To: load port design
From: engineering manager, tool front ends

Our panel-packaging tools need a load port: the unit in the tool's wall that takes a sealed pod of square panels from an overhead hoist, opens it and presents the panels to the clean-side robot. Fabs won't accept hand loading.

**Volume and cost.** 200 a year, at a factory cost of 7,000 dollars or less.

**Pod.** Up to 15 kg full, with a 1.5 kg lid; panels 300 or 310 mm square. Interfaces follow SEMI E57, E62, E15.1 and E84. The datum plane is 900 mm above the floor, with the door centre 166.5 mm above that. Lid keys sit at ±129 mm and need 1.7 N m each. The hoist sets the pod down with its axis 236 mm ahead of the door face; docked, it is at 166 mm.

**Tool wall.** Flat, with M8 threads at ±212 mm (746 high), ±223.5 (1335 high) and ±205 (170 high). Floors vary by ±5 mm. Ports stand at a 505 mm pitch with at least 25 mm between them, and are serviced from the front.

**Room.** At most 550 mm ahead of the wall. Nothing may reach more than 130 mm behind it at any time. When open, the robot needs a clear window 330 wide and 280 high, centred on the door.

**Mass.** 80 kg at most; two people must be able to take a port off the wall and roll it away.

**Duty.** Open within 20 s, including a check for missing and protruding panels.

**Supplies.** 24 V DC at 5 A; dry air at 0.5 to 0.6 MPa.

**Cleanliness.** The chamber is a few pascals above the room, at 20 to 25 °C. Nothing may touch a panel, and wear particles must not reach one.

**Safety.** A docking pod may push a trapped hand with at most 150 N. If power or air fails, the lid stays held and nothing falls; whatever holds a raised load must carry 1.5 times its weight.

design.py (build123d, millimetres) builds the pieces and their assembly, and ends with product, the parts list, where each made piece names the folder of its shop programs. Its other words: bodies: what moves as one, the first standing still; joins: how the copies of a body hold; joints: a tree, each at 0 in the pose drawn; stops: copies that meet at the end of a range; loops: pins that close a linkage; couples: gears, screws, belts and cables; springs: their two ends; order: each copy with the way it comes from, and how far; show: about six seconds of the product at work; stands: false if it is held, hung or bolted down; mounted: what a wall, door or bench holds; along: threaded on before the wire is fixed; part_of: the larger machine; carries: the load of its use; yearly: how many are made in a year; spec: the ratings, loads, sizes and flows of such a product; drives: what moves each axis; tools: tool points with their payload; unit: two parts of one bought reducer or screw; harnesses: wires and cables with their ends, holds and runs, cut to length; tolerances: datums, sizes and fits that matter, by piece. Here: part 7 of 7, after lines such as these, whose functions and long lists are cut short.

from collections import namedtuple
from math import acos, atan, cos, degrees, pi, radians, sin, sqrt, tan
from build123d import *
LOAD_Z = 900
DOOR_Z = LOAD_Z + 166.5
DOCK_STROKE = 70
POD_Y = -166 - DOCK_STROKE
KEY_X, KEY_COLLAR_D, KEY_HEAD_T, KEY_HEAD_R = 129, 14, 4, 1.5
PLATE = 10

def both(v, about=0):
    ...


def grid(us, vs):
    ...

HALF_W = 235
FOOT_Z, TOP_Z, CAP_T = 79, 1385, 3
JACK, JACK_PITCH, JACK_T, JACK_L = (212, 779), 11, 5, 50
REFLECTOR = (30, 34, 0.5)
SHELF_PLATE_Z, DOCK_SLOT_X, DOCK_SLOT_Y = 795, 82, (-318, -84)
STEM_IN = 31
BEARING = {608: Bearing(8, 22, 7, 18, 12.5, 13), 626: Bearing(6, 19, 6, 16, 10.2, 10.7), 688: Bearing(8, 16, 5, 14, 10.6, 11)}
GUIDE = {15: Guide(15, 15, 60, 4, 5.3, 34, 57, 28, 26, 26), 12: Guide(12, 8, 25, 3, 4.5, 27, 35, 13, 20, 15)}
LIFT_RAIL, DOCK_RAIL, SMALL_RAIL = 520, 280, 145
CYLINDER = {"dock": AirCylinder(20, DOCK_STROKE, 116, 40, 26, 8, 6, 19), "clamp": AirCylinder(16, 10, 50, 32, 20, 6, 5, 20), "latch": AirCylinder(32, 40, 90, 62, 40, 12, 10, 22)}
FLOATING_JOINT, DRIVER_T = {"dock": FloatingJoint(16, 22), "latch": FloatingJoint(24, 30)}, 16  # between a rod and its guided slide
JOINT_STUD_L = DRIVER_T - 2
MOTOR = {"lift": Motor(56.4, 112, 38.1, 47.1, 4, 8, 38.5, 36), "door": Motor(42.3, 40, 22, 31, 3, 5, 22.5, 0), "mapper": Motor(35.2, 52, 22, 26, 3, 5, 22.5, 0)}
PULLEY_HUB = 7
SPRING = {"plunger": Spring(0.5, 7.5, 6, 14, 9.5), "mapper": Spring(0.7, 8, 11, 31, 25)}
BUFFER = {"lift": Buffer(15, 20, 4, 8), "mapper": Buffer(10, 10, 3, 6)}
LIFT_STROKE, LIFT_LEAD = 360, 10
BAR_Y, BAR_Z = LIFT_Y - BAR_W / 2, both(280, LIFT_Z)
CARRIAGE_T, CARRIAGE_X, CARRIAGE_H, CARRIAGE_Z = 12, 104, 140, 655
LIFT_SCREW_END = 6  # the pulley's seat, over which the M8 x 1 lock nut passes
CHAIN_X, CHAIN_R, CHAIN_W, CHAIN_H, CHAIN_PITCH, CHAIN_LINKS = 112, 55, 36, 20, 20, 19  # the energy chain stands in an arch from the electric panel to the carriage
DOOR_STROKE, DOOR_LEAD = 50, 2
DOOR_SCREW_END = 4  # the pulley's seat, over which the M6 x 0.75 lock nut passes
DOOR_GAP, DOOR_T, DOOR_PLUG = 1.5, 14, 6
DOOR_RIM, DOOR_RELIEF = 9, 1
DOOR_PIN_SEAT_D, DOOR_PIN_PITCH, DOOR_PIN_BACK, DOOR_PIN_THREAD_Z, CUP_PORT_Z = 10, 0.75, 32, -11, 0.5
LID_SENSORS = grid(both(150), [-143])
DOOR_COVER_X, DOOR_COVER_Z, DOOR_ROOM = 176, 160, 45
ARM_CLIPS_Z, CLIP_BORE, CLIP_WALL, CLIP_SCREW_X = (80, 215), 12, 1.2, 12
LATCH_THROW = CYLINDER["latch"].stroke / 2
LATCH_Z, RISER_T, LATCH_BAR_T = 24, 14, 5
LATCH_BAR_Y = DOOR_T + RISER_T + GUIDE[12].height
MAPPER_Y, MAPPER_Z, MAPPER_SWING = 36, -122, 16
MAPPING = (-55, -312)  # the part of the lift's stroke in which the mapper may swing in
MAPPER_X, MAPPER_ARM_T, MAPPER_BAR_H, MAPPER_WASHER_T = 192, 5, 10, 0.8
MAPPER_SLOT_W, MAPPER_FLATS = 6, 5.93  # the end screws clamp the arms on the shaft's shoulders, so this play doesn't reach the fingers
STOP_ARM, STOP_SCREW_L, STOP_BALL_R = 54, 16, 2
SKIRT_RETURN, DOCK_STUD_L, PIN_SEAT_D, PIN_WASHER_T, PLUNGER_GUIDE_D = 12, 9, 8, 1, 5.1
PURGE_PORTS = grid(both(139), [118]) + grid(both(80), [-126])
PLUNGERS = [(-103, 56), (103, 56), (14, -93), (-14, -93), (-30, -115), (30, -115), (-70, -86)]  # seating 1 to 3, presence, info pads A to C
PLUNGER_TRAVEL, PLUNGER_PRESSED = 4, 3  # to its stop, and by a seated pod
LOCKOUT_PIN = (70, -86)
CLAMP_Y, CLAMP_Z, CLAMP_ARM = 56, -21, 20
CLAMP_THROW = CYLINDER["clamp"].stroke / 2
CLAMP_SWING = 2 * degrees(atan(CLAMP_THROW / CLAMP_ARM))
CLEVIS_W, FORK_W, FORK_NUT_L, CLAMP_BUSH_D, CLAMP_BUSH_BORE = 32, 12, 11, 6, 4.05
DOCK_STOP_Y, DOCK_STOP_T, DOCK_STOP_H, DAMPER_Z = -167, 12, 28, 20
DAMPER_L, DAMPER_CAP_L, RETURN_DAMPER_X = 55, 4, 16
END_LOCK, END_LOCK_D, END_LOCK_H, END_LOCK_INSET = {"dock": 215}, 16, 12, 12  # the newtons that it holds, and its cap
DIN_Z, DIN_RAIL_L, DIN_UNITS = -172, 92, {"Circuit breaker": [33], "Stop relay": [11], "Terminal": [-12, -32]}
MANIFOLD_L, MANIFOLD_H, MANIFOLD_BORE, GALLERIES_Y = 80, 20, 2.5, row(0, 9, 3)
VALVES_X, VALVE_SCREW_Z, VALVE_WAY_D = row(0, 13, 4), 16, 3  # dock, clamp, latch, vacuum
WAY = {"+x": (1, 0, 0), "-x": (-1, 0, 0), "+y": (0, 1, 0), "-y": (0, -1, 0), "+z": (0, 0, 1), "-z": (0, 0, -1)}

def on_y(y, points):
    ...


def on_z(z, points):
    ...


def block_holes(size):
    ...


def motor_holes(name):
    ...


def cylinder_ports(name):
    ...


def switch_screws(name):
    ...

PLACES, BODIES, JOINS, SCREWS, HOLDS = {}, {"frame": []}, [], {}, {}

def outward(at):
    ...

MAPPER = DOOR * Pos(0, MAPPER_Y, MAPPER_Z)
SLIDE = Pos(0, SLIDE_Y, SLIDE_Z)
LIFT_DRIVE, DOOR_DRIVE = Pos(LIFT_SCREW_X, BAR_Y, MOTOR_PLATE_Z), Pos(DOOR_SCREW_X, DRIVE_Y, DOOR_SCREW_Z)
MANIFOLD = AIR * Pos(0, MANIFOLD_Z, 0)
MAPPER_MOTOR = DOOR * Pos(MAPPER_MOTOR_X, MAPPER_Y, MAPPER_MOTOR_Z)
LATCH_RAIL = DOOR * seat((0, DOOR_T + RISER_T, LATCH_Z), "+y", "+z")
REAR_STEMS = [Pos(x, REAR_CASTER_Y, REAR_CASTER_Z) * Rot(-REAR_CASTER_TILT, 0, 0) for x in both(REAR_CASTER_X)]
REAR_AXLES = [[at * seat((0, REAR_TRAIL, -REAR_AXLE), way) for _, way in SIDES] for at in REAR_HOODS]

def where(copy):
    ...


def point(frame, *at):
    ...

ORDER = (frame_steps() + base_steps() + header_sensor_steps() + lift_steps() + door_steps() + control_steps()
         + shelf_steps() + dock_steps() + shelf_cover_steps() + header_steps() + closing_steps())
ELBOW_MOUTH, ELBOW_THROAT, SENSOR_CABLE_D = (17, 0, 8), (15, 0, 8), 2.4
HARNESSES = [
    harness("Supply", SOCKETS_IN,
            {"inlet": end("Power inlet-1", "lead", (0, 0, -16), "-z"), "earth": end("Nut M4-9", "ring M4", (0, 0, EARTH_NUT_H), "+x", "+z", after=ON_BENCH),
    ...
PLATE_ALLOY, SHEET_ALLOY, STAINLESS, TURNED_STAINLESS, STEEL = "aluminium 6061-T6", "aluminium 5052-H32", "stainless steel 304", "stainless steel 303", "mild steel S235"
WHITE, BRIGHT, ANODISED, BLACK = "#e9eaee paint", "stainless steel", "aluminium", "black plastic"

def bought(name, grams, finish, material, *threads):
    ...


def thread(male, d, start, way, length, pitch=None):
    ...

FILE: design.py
PLANNED_THREADS = {
    "Lockout pin": [thread(True, 4, (0, 0, -2), "-z", DOCK_STUD_L - 2)],
    "Purge blank": [thread(True, 6, (0, 0, -2), "-z", DOCK_STUD_L - 2)],
    "Dock plate": [thread(False, 4, (*LOCKOUT_PIN, 0), "-z", PLATE), *[thread(False, 6, p, "-z", PLATE) for p in on_z(0, PURGE_PORTS)]],
    "Dock driver": [thread(False, 6, (0, -DRIVER_T / 2, 0), "+y", DRIVER_T), thread(False, 8, (RETURN_DAMPER_X, -DRIVER_T / 2, 0), "+y", DRIVER_T, 1)],
    "Latch driver": [thread(False, 10, (-DRIVER_T / 2, 0, 0), "+x", DRIVER_T)],
    "Clamp fork": [thread(False, 5, (0, 0, 0), "+y", FORK_NUT_L)],
    "Dock stop": [thread(False, 8, (0, -DOCK_STOP_T / 2, DAMPER_Z), "+y", DOCK_STOP_T, 1)],
    "Caster block": [thread(False, 10, (0, 0, 0), "+z", STEM_IN + 2)],
    "Door plate": [thread(False, 5, p, "+y", DOOR_T, 0.5) for p in on_y(0, LID_SENSORS)],
    "Jack plate": [thread(False, 5, (0, 0, 0), "+z", JACK_T)],
}


def made(material, finish, *names):
    return {name: {"folder": name.lower().replace(" ", "_"), "material": material, "finish": finish, **({"threads": PLANNED_THREADS[name]} if name in PLANNED_THREADS else {})}
            for name in names}


def guide_pieces(name, size, length, rail_grams, block_grams):
    sold, m, height = f"ball guide size {size}, rail {length}, cleanroom grease", GUIDE[size].screw, GUIDE[size].height
    return {f"{name} rail": bought(sold, rail_grams, "steel", "steel"),
            f"{name} guide block": bought(sold, block_grams, "steel", "steel", *[thread(False, m, p, "-z", m + 1.5) for p in on_z(height, block_holes(size))])}


def cylinder_pieces(name, body_grams, rod_grams):
    bore, stroke, _, width, height, _, m, reach = CYLINDER[name]
    sold = f"double-acting air cylinder {bore} x {stroke}, direct mount, magnetic piston" + (f", spring end lock {END_LOCK[name]} N with the rod out" if name in END_LOCK else "")
    return {f"{name.title()} cylinder body": bought(sold, body_grams, ANODISED, "aluminium", *[thread(False, 5, p, "-y", 4.5) for p in on_y(width / 2, cylinder_ports(name))],
                                                    *[thread(False, 2.5, p, "+y", 4) for p in on_y(-width / 2, switch_screws(name))]),
            f"{name.title()} cylinder rod": bought(sold, rod_grams, BRIGHT, "stainless steel", thread(True, m, (4, 0, height / 2), "+x", reach - 4))}


def floating_joint_piece(name, grams):
    m = CYLINDER[name].thread
    return bought(f"floating joint M{m} for a cylinder rod, takes 0.5 of offset and 5 degrees", grams, "zinc steel", "steel",
                  thread(False, m, (0, 0, 0), "+z", m + 2), thread(True, m, (0, 0, FLOATING_JOINT[name].length), "+z", JOINT_STUD_L))


def motor_pieces(name, sold, case_grams, shaft_grams):
    m = MOTOR[name].screw
    return {f"{name.title()} motor case": bought(sold, case_grams, "black paint", "steel", *[thread(False, m, p, "-z", m + 3) for p in on_z(0, motor_holes(name))]),
            f"{name.title()} motor shaft": bought(sold, shaft_grams, "steel", "steel")}


def pulley_piece(sold, grams, bore):
    return bought(f"timing pulley {sold}, bore {bore}", grams, ANODISED, "aluminium", thread(False, 3, (bore / 2, 0, PULLEY_HUB / 2), "+x", 5))


def buffer_piece(name, grams):
    diameter, height, m, stud_l = BUFFER[name]
    return bought(f"buffer {diameter} x {height} with stud M{m}", grams, "black rubber", "rubber PU", thread(True, m, (0, 0, 0), "-z", stud_l))


def joint(name, kind, on, at, axis, span=None, **more):
    return {"name": name, "type": kind, "on": on, "moves": name, "at": list(at), "axis": list(WAY.get(axis, axis)), **({"range": span} if span else {}), **more}


def stop(name, at, *between):
    return {"joint": name, "at": at, "between": list(between)}


def seated_spring(name, n, fixed, moving):
    copy = f"{name.title()} spring-{n}"
    return {"copy": copy, "from": [fixed, point(where(copy), 0, 0, 0)], "to": [moving, point(where(copy), 0, 0, SPRING[name].fitted)]}


def drive(name, by, rated, peak, speed, brake=False):
    return {"joint": name, "by": [f"{by} {part}-1" for part in (("case", "shaft") if "motor" in by else ("body", "rod"))], "rated": rated, "peak": peak, "speed": speed, "brake": brake}


M5_PORT, M12_NECK = thread(True, 5, (0, 0, 0), "-z", 3.5), thread(True, 12, (0, 0, 0), "-z", 16, 1)
FRONT_CASTER, REAR_CASTER = "rigid caster 44 x 20", "twin-wheel swivel caster 40 with brake, stem M10"
ENERGY_CHAIN = f"energy chain {CHAIN_W} x {CHAIN_H} R{CHAIN_R}, {CHAIN_LINKS} links with dividers, and two ends with strain relief and screen clamp"
LIFT_BALL_SCREW, DOOR_BALL_SCREW = f"ball screw 12 x {LIFT_LEAD} with flange nut", f"ball screw 8 x {DOOR_LEAD} with flange nut"
CLAMP_PIN = (0, POD_Y + CLAMP_Y - CLAMP_THROW, LOAD_Z + CLAMP_Z - CLAMP_ARM)

product = {
    "name": "Panel FOUP load port",
    "yearly": 200,
    "part_of": "panel handling front end of a process tool",
    "stands": False,  # at work it is bolted to the tool; off the wall it leans 8 degrees onto its front wheels, and stands on a slope of 10
    "mounted": ["Port plate-1", "Post right-1", "Post left-1"],
    "pieces": {
        **made(SHEET_ALLOY, WHITE, "Port plate", "Top cap", "Header cover", "Shelf cover", "Shelf underside", "Shelf filler", "Corner cover right", "Corner cover left",
               "Lower cover right", "Lower cover left", "Dock top", "Dock skirt right", "Dock skirt left"),
        **made(PLATE_ALLOY, WHITE, "Post right", "Post left", "Shelf corner", "Header spacer", "Header lug", "Caster block"),
        **made(STEEL, WHITE, "Base", "Base corner", "Caster pad"),
        **made(SHEET_ALLOY, ANODISED, "Door cover", "Arm cover", "Lift flag", "Belt guard"),
        **made(PLATE_ALLOY, ANODISED, "Side plate", "Shelf plate", "Presence block", "Pinch block", "Dock plate", "Dock saddle", "Dock riser", "Dock pillar", "Dock driver", "Dock stop",
               "Clamp clevis", "Lift plate", "Cross bar", "Lift motor plate", "Carriage", "Nut bracket", "Lift table", "Table cheek", "Door drive plate", "Door slide",
               "Door nut block", "Door link", "Door arm", "Door plate", "Key housing", "Latch riser", "Latch driver", "Latch stop", "Pivot block", "Mapper motor bracket",
               "Mapper arm", "Mapper bar", "Mapper finger", "Mapper rocker", "Manifold"),
        **made(STAINLESS, BRIGHT, "Jack plate", "Socket panel", "Bearing retainer", "Latch bar", "Tie post"),
        **made("galvanised steel DX51D", "zinc steel", "Electric panel", "Air panel", "Chain plate", "Chain bracket"),
        **made(TURNED_STAINLESS, BRIGHT, "Door pin", "Lockout pin", "Purge blank", "Plunger bush", "Clamp ramp", "Clamp fork", "Key lever", "Bearing spacer", "Mapper shaft"),
        **made("stainless steel 17-4PH", BRIGHT, "Latch key", "Clamp hook"),  # bar as sold in condition H1025, 36 HRC
        **made("stainless steel 440C", BRIGHT, "Kinematic pin"),
        **made(STAINLESS, BRIGHT, "Plunger spring", "Mapper spring"),
        **made("bronze CuSn12", "bronze", "Clamp bush"),
        **made("acetal (POM)", "white plastic", "Plunger"),
        **made("ABS", BLACK, "Lamp baffle"),
        **made("PC", "#aab2c4 plastic", "Status window"),
        **made("silicone", "#cfd8e6 plastic", "Suction cup"),
        **made("rubber EPDM", "black rubber", "Door seal"),
        **made("FR4", "green plastic", "Control board", "Lamp board", "Junction board"),
        **SCREWS,
        **{f"Thin nut M{m}": {"bought": f"ISO4035 M{m}"} for m in (3, 4, 5, 6, 10)},
        "Door pin nut": {"bought": "ISO4035 M10x0.75"},
        "Thin nut M12": {"bought": "ISO4035 M12x1"},
        "Sensor nut": {"bought": "ISO4035 M5x0.5"},
        "Damper nut": {"bought": "ISO4035 M8x1"},
        **{f"Nut M{m}": {"bought": f"ISO4032 M{m}"} for m in (3, 4)},
        "Caster nut": {"bought": "ISO4032 M10"},
        "Clinch nut": {"bought": "CLINCH M4"},
        "Board standoff": {"bought": "STANDOFF M3x8"},
        "Plunger clip": {"bought": "DIN6799 4"},
        **{name: {"bought": f"ISO2338 {size}"} for name, size in
           (("Dowel", "4x20"), ("Rail pin", "4x12"), ("Door flag", "3x24"), ("Mapper flag", "3x35"), ("Lever pin", "3x16"),
            ("Rocker pin", "3x20"), ("Fork pin", "4x12"), ("Clamp pivot", "4x32"), ("Hook pin", "5x16"))},
        **{f"Bearing {number} {ring}": {"bought": f"BEARING {number}"} for number in BEARING for ring in ("inner", "outer")},
        "Stop pin": bought("hardened dowel pin ISO 8734, 6 x 32", 7, "steel", "bearing steel 100Cr6"),
        "Pull dowel": bought("dowel pin with pulling thread DIN 7979 D, 4 x 20", 1.7, "steel", "bearing steel 100Cr6"),
        "Pulley key": bought("parallel key DIN 6885 A, 2 x 2 x 12", 0.4, "steel", "steel C45"),
        "Mapper stop screw": bought("stop screw M4 x 16 with ball end", 1.4, BRIGHT, "stainless steel", thread(True, 4, (0, 0, STOP_BALL_R), "+z", STOP_SCREW_L - STOP_BALL_R)),
        "Jack screw": bought("long socket set screw DIN 913, M5 x 50", 7, BRIGHT, "stainless steel", thread(True, 5, (0, 0, 0), "-z", JACK_L)),
        "Pin washer": bought("large washer ISO 7093 M4", 1, BRIGHT, "stainless steel"),
        "Mapper washer": bought("large washer ISO 7093 M3", 0.4, BRIGHT, "stainless steel"),
        "Lamp spacer": bought("spacer 3.2 x 6 x 16", 0.4, "white plastic", "PA6"),
        **{name: bought(f"hexagon standoff M{m} x {length}, male-female", grams, BRIGHT, "stainless steel", thread(True, m, (0, 0, 0), "-z", 6), thread(False, m, (0, 0, length), "-z", 8))
           for name, m, length, grams in (("Cover standoff", 4, PLATE, 3), ("Door standoff", 4, DOOR_ROOM, 15))},
        "Lift screw lock nut": bought("bearing lock nut M8 x 1", 4, "blackened steel", "steel", thread(False, 8, (0, 0, 0), "+z", 6, 1)),
        "Door screw lock nut": bought("bearing lock nut M6 x 0.75", 2, "blackened steel", "steel", thread(False, 6, (0, 0, 0), "+z", 6, 0.75)),
        **guide_pieces("Lift", 15, LIFT_RAIL, 760, 180),
        **guide_pieces("Dock", 15, DOCK_RAIL, 410, 180),
        **guide_pieces("Small", 12, SMALL_RAIL, 94, 34),
        **cylinder_pieces("dock", 230, 50),
        **cylinder_pieces("clamp", 60, 13),
        **cylinder_pieces("latch", 430, 105),
        "Dock floating joint": floating_joint_piece("dock", 25),
        "Latch floating joint": floating_joint_piece("latch", 75),
        **motor_pieces("lift", "stepping motor NEMA 23, 24 V 2.8 A, 1.2 N m, with 0.8 N m power-off brake", 1330, 17),
        **motor_pieces("door", "stepping motor NEMA 17, 24 V 1.5 A, 0.4 N m", 275, 7),
        **motor_pieces("mapper", "stepping motor NEMA 14, 24 V 1.5 A, 0.4 N m", 325, 7),
        "Lift ball screw": bought(LIFT_BALL_SCREW, 500, "steel", "steel", thread(True, 8, (0, 0, 0.5), "-z", 8.5, 1)),
        "Lift ball nut": bought(LIFT_BALL_SCREW, 140, "steel", "steel"),
        "Door ball screw": bought(DOOR_BALL_SCREW, 70, "steel", "steel", thread(True, 6, (0, 0, 0.5), "-z", 7, 0.75)),
        "Door ball nut": bought(DOOR_BALL_SCREW, 35, "steel", "steel"),
        "Lift pulley": pulley_piece("HTD 3M 24 teeth with keyway", 20, MOTOR["lift"].shaft),
        "Lift screw pulley": pulley_piece("HTD 3M 24 teeth with keyway", 20, LIFT_SCREW_END),
        "Door screw pulley": pulley_piece("2GT 20 teeth", 6, DOOR_SCREW_END),
        "Motor pulley": pulley_piece("2GT 20 teeth", 6, 5),
        "Mapper pulley": pulley_piece("2GT 50 teeth", 22, 10),
        "Lift belt": bought("timing belt HTD 3M 234 x 9", 5, "black rubber", "rubber PU"),
        "Door belt": bought("timing belt 2GT 160 x 6", 2, "black rubber", "rubber PU"),
        "Mapper belt": bought("timing belt 2GT 200 x 6", 2, "black rubber", "rubber PU"),
        "Lift buffer": buffer_piece("lift", 6),
        "Mapper buffer": buffer_piece("mapper", 1.5),
        "Dock damper": bought("shock absorber M8 x 1 with stop cap", 18, BRIGHT, "steel", thread(True, 8, (0, 0, -DAMPER_CAP_L), "-z", DAMPER_L - DAMPER_CAP_L, 1)),
        "Cam follower": bought("cam follower 10 x 7, stud M3", 5, "steel", "steel", thread(True, 3, (0, 0, 0), "-z", 6)),
        "Speed valve": bought("speed valve elbow M5 to 4 mm hose", 7, "light grey plastic", "PBT", M5_PORT),
        "Dock speed valve": bought("dual speed valve elbow, meter-in and meter-out, M5 to 4 mm hose", 12, "light grey plastic", "PBT", M5_PORT),
        "Elbow": bought("push-in elbow M5 to 4 mm hose", 4, "light grey plastic", "PBT", M5_PORT),
        "Silencer": bought("silencer M5", 3, "brass", "bronze", M5_PORT),
        **{name: bought(f"5/3 solenoid valve, {centre} centre, two coils 24 V 0.4 W, hand overrides, 4 mm ports, with gasket", 70, "light grey plastic", "aluminium")
           for name, centre in (("Solenoid valve", "closed"), ("Dock valve", "exhaust"))},
        "Dock regulator": bought("sandwich regulator 0.1 to 0.7 MPa for a valve's supply port, with gasket", 45, "light grey paint", "aluminium"),
        "Vacuum valve": bought("3/2 solenoid valve 24 V 0.4 W, 4 mm port, with gasket", 55, "light grey plastic", "aluminium"),
        "Filter regulator": bought("filter regulator 0.05 to 0.7 MPa with lockable shut-off and bleed valve, and pressure switch 24 V", 320, "light grey paint", "aluminium"),
        "Vacuum ejector": bought("vacuum ejector -85 kPa with filter and vacuum switch 24 V", 80, "light grey plastic", "PBT"),
        "Air inlet": bought("bulkhead union for 6 mm hose", 20, "nickel", "brass", M12_NECK),
        "Power inlet": bought("panel plug M12 power, 24 V 12 A", 20, "nickel", "brass", M12_NECK),
        "Host inlet": bought("panel socket M12 Ethernet", 20, "nickel", "brass", M12_NECK),
        "Socket 9 way": bought("D-sub socket 9", 7, "zinc steel", "steel"),
        "Socket 25 way": bought("D-sub socket 25", 13, "zinc steel", "steel"),
        "Socket post": bought("D-sub locking post 4-40 UNC with stud M3", 1, "nickel", "brass", thread(True, 3, (0, 0, 0), "-z", 6)),
        "Stepper driver": bought("stepper driver 24 V 3 A", 100, "black paint", "aluminium"),
        "DIN rail": bought(f"DIN rail 35 x 7.5 x {DIN_RAIL_L}", 32, "zinc steel", "steel"),
        "Circuit breaker": bought("circuit breaker 24 V DC 5 A with rail clip", 110, "light grey plastic", "PA6"),
        "Stop relay": bought("safety relay 24 V 6 A, two contacts on one root, with rail clip", 130, "yellow plastic", "PA6"),
        "Terminal": bought("distribution block, 1 to 4 x 2.5 mm2, with rail clip", 22, "grey plastic", "PA6"),
        "Slot sensor": bought("slot photo sensor 24 V", 3, BLACK, "PBT"),
        "Barrel sensor": bought("reflective photo sensor M5, 24 V", 4, "blackened steel", "stainless steel", thread(True, 5, (0, 0, 0), "+z", 17, 0.5)),
        "Presence sensor": bought("reflective photo sensor 24 V, range 400, with background suppression", 15, BLACK, "PBT"),
        "Pinch sensor": bought("retro-reflective laser sensor 24 V, class 1, range 1000", 4, BLACK, "PBT"),
        "Reflector": bought(f"self-adhesive reflector foil {REFLECTOR[0]} x {REFLECTOR[1]}", 0.6, "light grey plastic", "acrylic"),
        "Cover switch": bought("coded magnetic safety switch 24 V 0.4 A", 20, "red plastic", "PBT"),
        "Cover magnet": bought("coded magnet for a safety switch", 8, "red plastic", "PBT"),
        "Chain end": bought(ENERGY_CHAIN, 20, BLACK, "PA6"),
        "Energy chain": bought(ENERGY_CHAIN, 85, BLACK, "PA6"),
        "Protrusion sensor": bought("through-beam photo sensor 24 V, side view", 8, BLACK, "PBT"),
        "Beam amplifier": bought("two-channel photo amplifier 24 V", 25, BLACK, "PBT"),
        "Mapper eye": bought("through-beam photo head 3 x 10 with leads", 0.4, BRIGHT, "stainless steel"),
        "Cylinder switch": bought("solid-state cylinder switch 24 V with mounting tab", 2, BLACK, "PBT"),
        "Vacuum tee": bought("push-in tee for 4 mm hose", 5, "light grey plastic", "PBT"),
        "Supply elbow": bought("push-in elbow M5 to 6 mm hose", 5, "light grey plastic", "PBT", M5_PORT),
        "Port plug": bought("blanking plug M5 with gasket", 1.5, "nickel", "brass", M5_PORT),
        "Cable clip": bought(f"cable clip, P shape, {CLIP_BORE} mm, for M3", 1, "white plastic", "PA6"),
        "Tie saddle": bought("cable tie saddle 14 x 10 for M3", 0.6, "white plastic", "PA6"),
        "Snap bushing": bought("snap bushing for a 16 hole", 0.4, BLACK, "PA6"),
        "Edge grommet": bought("self-adhesive grommet strip for 1.5 sheet", 0.3, BLACK, "PA6"),
        "Board spacer": bought("spacer 3.2 x 6 x 5", 0.1, "white plastic", "PA6"),
        "Access button": bought("flush push button 22, 24 V, with socket", 20, "#1c2a33 plastic", "PA6", thread(True, 22, (0, 0, 0), "-z", 12, 1)),
        "Button nut": bought("ring nut M22 x 1", 3, BLACK, "PA6", thread(False, 22, (0, 0, 0), "+z", 4, 1)),
        "Front caster fork": bought(FRONT_CASTER, 75, "#46606e paint", "steel"),
        "Front caster wheel": bought(FRONT_CASTER, 35, BLACK, "PA6"),
        "Rear caster stem": bought(REAR_CASTER, 40, "zinc steel", "steel", thread(True, 10, (0, 0, STEM_IN), "-z", 60)),
        "Rear caster hood": bought(REAR_CASTER, 35, BLACK, "PA6"),
        "Rear caster wheel": bought(REAR_CASTER, 16, BLACK, "PA6"),
        "Rear caster cap": bought(REAR_CASTER, 2, "chrome", "ABS"),
    },
    "bodies": BODIES,
    "joins": JOINS,
    "joints": [
        joint("dock", "slide", "frame", (0, POD_Y, SHELF_PLATE_Z + 13), "+y", [0, DOCK_STROKE]),
        joint("clamp rod", "slide", "dock", CLAMP_PIN, "+y", [0, 2 * CLAMP_THROW]),
        joint("clamp", "hinge", "dock", (0, POD_Y + CLAMP_Y, LOAD_Z + CLAMP_Z), "+x"),
        *[joint(f"plunger {n}", "slide", "dock", (x, POD_Y + y, LOAD_Z), "-z", [0, PLUNGER_TRAVEL]) for n, (x, y) in enumerate(PLUNGERS, 1)],
        joint("lift", "slide", "frame", (0, BAR_Y, CARRIAGE_Z), "+z", [-LIFT_STROKE, 0], after={"door": DOOR_STROKE}),
        joint("lift screw", "hinge", "frame", LIFT_DRIVE.position, "+z"),
        joint("lift motor", "hinge", "frame", PLACES["Lift motor shaft"][0].position, "+z"),
        joint("door", "slide", "lift", SLIDE.position, "+y", [0, DOOR_STROKE]),
        joint("door screw", "hinge", "lift", DOOR_DRIVE.position, "+y"),
        joint("door motor", "hinge", "lift", PLACES["Door motor shaft"][0].position, "+y"),
        joint("latch", "slide", "door", LATCH_RAIL.position, "-x", [0, 2 * LATCH_THROW]),
        *[joint(f"key {n}", "hinge", "door", (x, DOOR_T, DOOR_Z), "-y") for n, x in enumerate(both(KEY_X), 1)],
        joint("mapper", "hinge", "door", MAPPER.position, "+x", [0, MAPPER_SWING], after={"door": DOOR_STROKE, "lift": MAPPING[0]}),
        joint("mapper motor", "hinge", "door", MAPPER_MOTOR.position, "+x"),
        *[joint(f"front wheel {n}", "hinge", "frame", at.position, "+x") for n, at in enumerate(PLACES["Front caster wheel"], 1)],
        *[joint(f"swivel {n}", "hinge", "frame", (at * Pos(0, 0, -40)).position, outward(at), holds_by="hand") for n, at in enumerate(REAR_STEMS, 1)],
        *[joint(f"rear wheel {n}", "hinge", f"swivel {n}", at.position, outward(at)) for n, (_, at) in enumerate(REAR_AXLES, 1)],
    ],

    "stops": [
        stop("dock", 0, "Dock damper-2", "Dock cylinder body-1"),
        stop("dock", DOCK_STROKE, "Dock driver-1", "Dock damper-1"),
        *[stop("clamp rod", at, "Clamp cylinder rod-1", "Clamp cylinder body-1") for at in (0, 2 * CLAMP_THROW)],
        stop("latch", 0, "Latch cylinder rod-1", "Latch cylinder body-1"),
        stop("latch", 2 * LATCH_THROW, "Latch floating joint-1", "Set screw M6x25-1"),
        stop("lift", -LIFT_STROKE, "Carriage-1", "Lift buffer-1"),
        stop("lift", 0, "Carriage-1", "Lift buffer-2"),
        stop("door", 0, "Door seal-1", "Port plate-1"),  # the front stop pin stands 1 beyond
        stop("door", DOOR_STROKE, "Door slide-1", "Stop pin-2"),
        stop("mapper", 0, "Mapper rocker-1", "Mapper buffer-1"),
        stop("mapper", MAPPER_SWING, "Mapper stop screw-1", "Door plate-1"),
        *[stop(f"plunger {n}", at, f"{piece}-{n}", f"Plunger bush-{n}") for n in range(1, len(PLUNGERS) + 1) for at, piece in ((0, "Plunger clip"), (PLUNGER_TRAVEL, "Plunger"))],
    ],
    "loops": [
        {"between": ["clamp", "clamp rod"], "type": "slot", "at": CLAMP_PIN, "axis": [1, 0, 0], "along": list(Vector(0, CLAMP_THROW, CLAMP_ARM).normalized())},
        *[{"between": ["latch", f"key {n}"], "type": "slot", "at": [x + LATCH_THROW, LATCH_BAR_Y + LATCH_BAR_T / 2, DOOR_Z + LATCH_THROW], "axis": [0, 1, 0], "along": [0, 0, 1]}
          for n, x in enumerate(both(KEY_X), 1)],
    ],
    "couples": [
        {"follows": "lift screw", "drive": "lift", "ratio": -360 / LIFT_LEAD, "between": ["Lift ball screw-1", "Lift ball nut-1"], "unit": True},
        {"follows": "lift motor", "drive": "lift screw", "between": ["Lift pulley-1", "Lift screw pulley-1"], "belt": "Lift belt-1"},
        {"follows": "door screw", "drive": "door", "ratio": -360 / DOOR_LEAD, "between": ["Door ball screw-1", "Door ball nut-1"], "unit": True},
        {"follows": "door motor", "drive": "door screw", "between": ["Motor pulley-1", "Door screw pulley-1"], "belt": "Door belt-1"},
        {"follows": "mapper motor", "drive": "mapper", "between": ["Motor pulley-2", "Mapper pulley-1"], "belt": "Mapper belt-1"},
    ],
    "springs": [*[seated_spring("plunger", n, "dock", f"plunger {n}") for n in range(1, len(PLUNGERS) + 1)], seated_spring("mapper", 1, "door", "mapper")],
    # Cylinders: rated at 0.4 MPa, peak at 0.6 MPa. Motors: rated at half, peak at 80% of the holding torque, through screws of 90% efficiency.
    "drives": [
        drive("dock", "Dock cylinder", 110, 110, 50),  # behind its own regulator, at 0.35 MPa whatever the supply; its end lock holds it docked without air
        drive("clamp rod", "Clamp cylinder", 80, 120, 20),
        drive("latch", "Latch cylinder", 276, 415, 50),  # on the pull stroke, which locks the lid
        drive("lift", "Lift motor", 340, 540, 100, brake=True),
        drive("door", "Door motor", 560, 900, 25),  # at the motor's full current
        drive("mapper", "Mapper motor", 0.5, 0.8, 20),
    ],
    "tools": [{"on": "Dock plate-1", "at": [0, POD_Y, LOAD_Z], "payload_kg": 15}, {"on": "Door plate-1", "at": [0, -10, DOOR_Z], "payload_kg": 1.5}],  # a full pod; its lid
    "carries": [{"on": [f"Kinematic pin-{n}" for n in (1, 2, 3)], "newtons": 150}],
    # The mapper shaft's second flats are set by micrometer across the first, and the arms' slots by gauge blocks
    "tolerances": {
        "Mapper shaft": {"general": "ISO 2768-mK", "features": [{"at": at, "place": 0.035} for at in on_z(0, grid(both(MAPPER_X + MAPPER_ARM_T / 2), both(MAPPER_FLATS / 2)))]},
        "Mapper arm": {"general": "ISO 2768-mK", "features": [{"at": at, "place": 0.01} for at in on_z(0, grid([MAPPER_ARM_T / 2], both(MAPPER_SLOT_W / 2)))]},
    },
    "order": ORDER,
    "harnesses": HARNESSES,
    "show": [
        {"move": {"clamp rod": 2 * CLAMP_THROW}, "seconds": 0.4},
        {"move": {"dock": DOCK_STROKE}, "seconds": 0.9},
        {"move": {"latch": 2 * LATCH_THROW}, "seconds": 0.6},
        {"move": {"door": DOOR_STROKE}, "seconds": 0.8},
        {"move": {"lift": MAPPING[0]}, "seconds": 0.5},
        {"move": {"mapper": MAPPER_SWING}, "seconds": 0.5},
        {"move": {"lift": MAPPING[1]}, "seconds": 1.6},
        {"move": {"mapper": 0}, "seconds": 0.5},
        {"move": {"lift": -LIFT_STROKE}, "seconds": 0.4},
    ],
    "spec": {
        "grams": 63000,
        "size": [2 * HALF_W, None, TOP_Z + CAP_T],
        "volts": 24,
        "watts": 96,
        "bar": 6,
        "wafer": 300,  # it takes square panels, whose pod has the base and the door of the 300 mm wafer pod
        "range_c": [20, 25],
        "work": [{"drive": "latch", "by": "fluid", "out": "key 1", "travel": 90, "newtons": 1700, "rated": 276},  # SEMI E62: 1.7 N m on a key
                 {"drive": "clamp rod", "by": "fluid", "out": "clamp", "travel": round(CLAMP_SWING), "newtons": 900, "rated": 80}],
        "loads": [{"on": "Door plate-1", "newtons": 60, "way": [0, 1, 0], "at": [0, DOOR_RELIEF, DOOR_Z]}, {"in": "Manifold-1", "bar": 6}],  # pressing the lid home
        "flows": [{"of": "air", "bar": 6, "in": point(where("Supply elbow-1"), *ELBOW_THROAT), "out": point(MANIFOLD, VALVES_X[-1], 0, MANIFOLD_H - 1), "bore": 1.5},
                  *[{"of": "air", "bar": 0.85, "in": point(where(f"Door pin-{n}"), 3.5, 0, CUP_PORT_Z), "out": point(where(f"Elbow-{n}"), *ELBOW_THROAT), "bore": 1.5} for n in (1, 2)]],  # below ambient
        "mates": [["Dock plate-1", "load port", [0, POD_Y, LOAD_Z], [0, 0, 1]], ["Door plate-1", "port door", [0, 0, DOOR_Z], [0, -1, 0]]],
    },
}
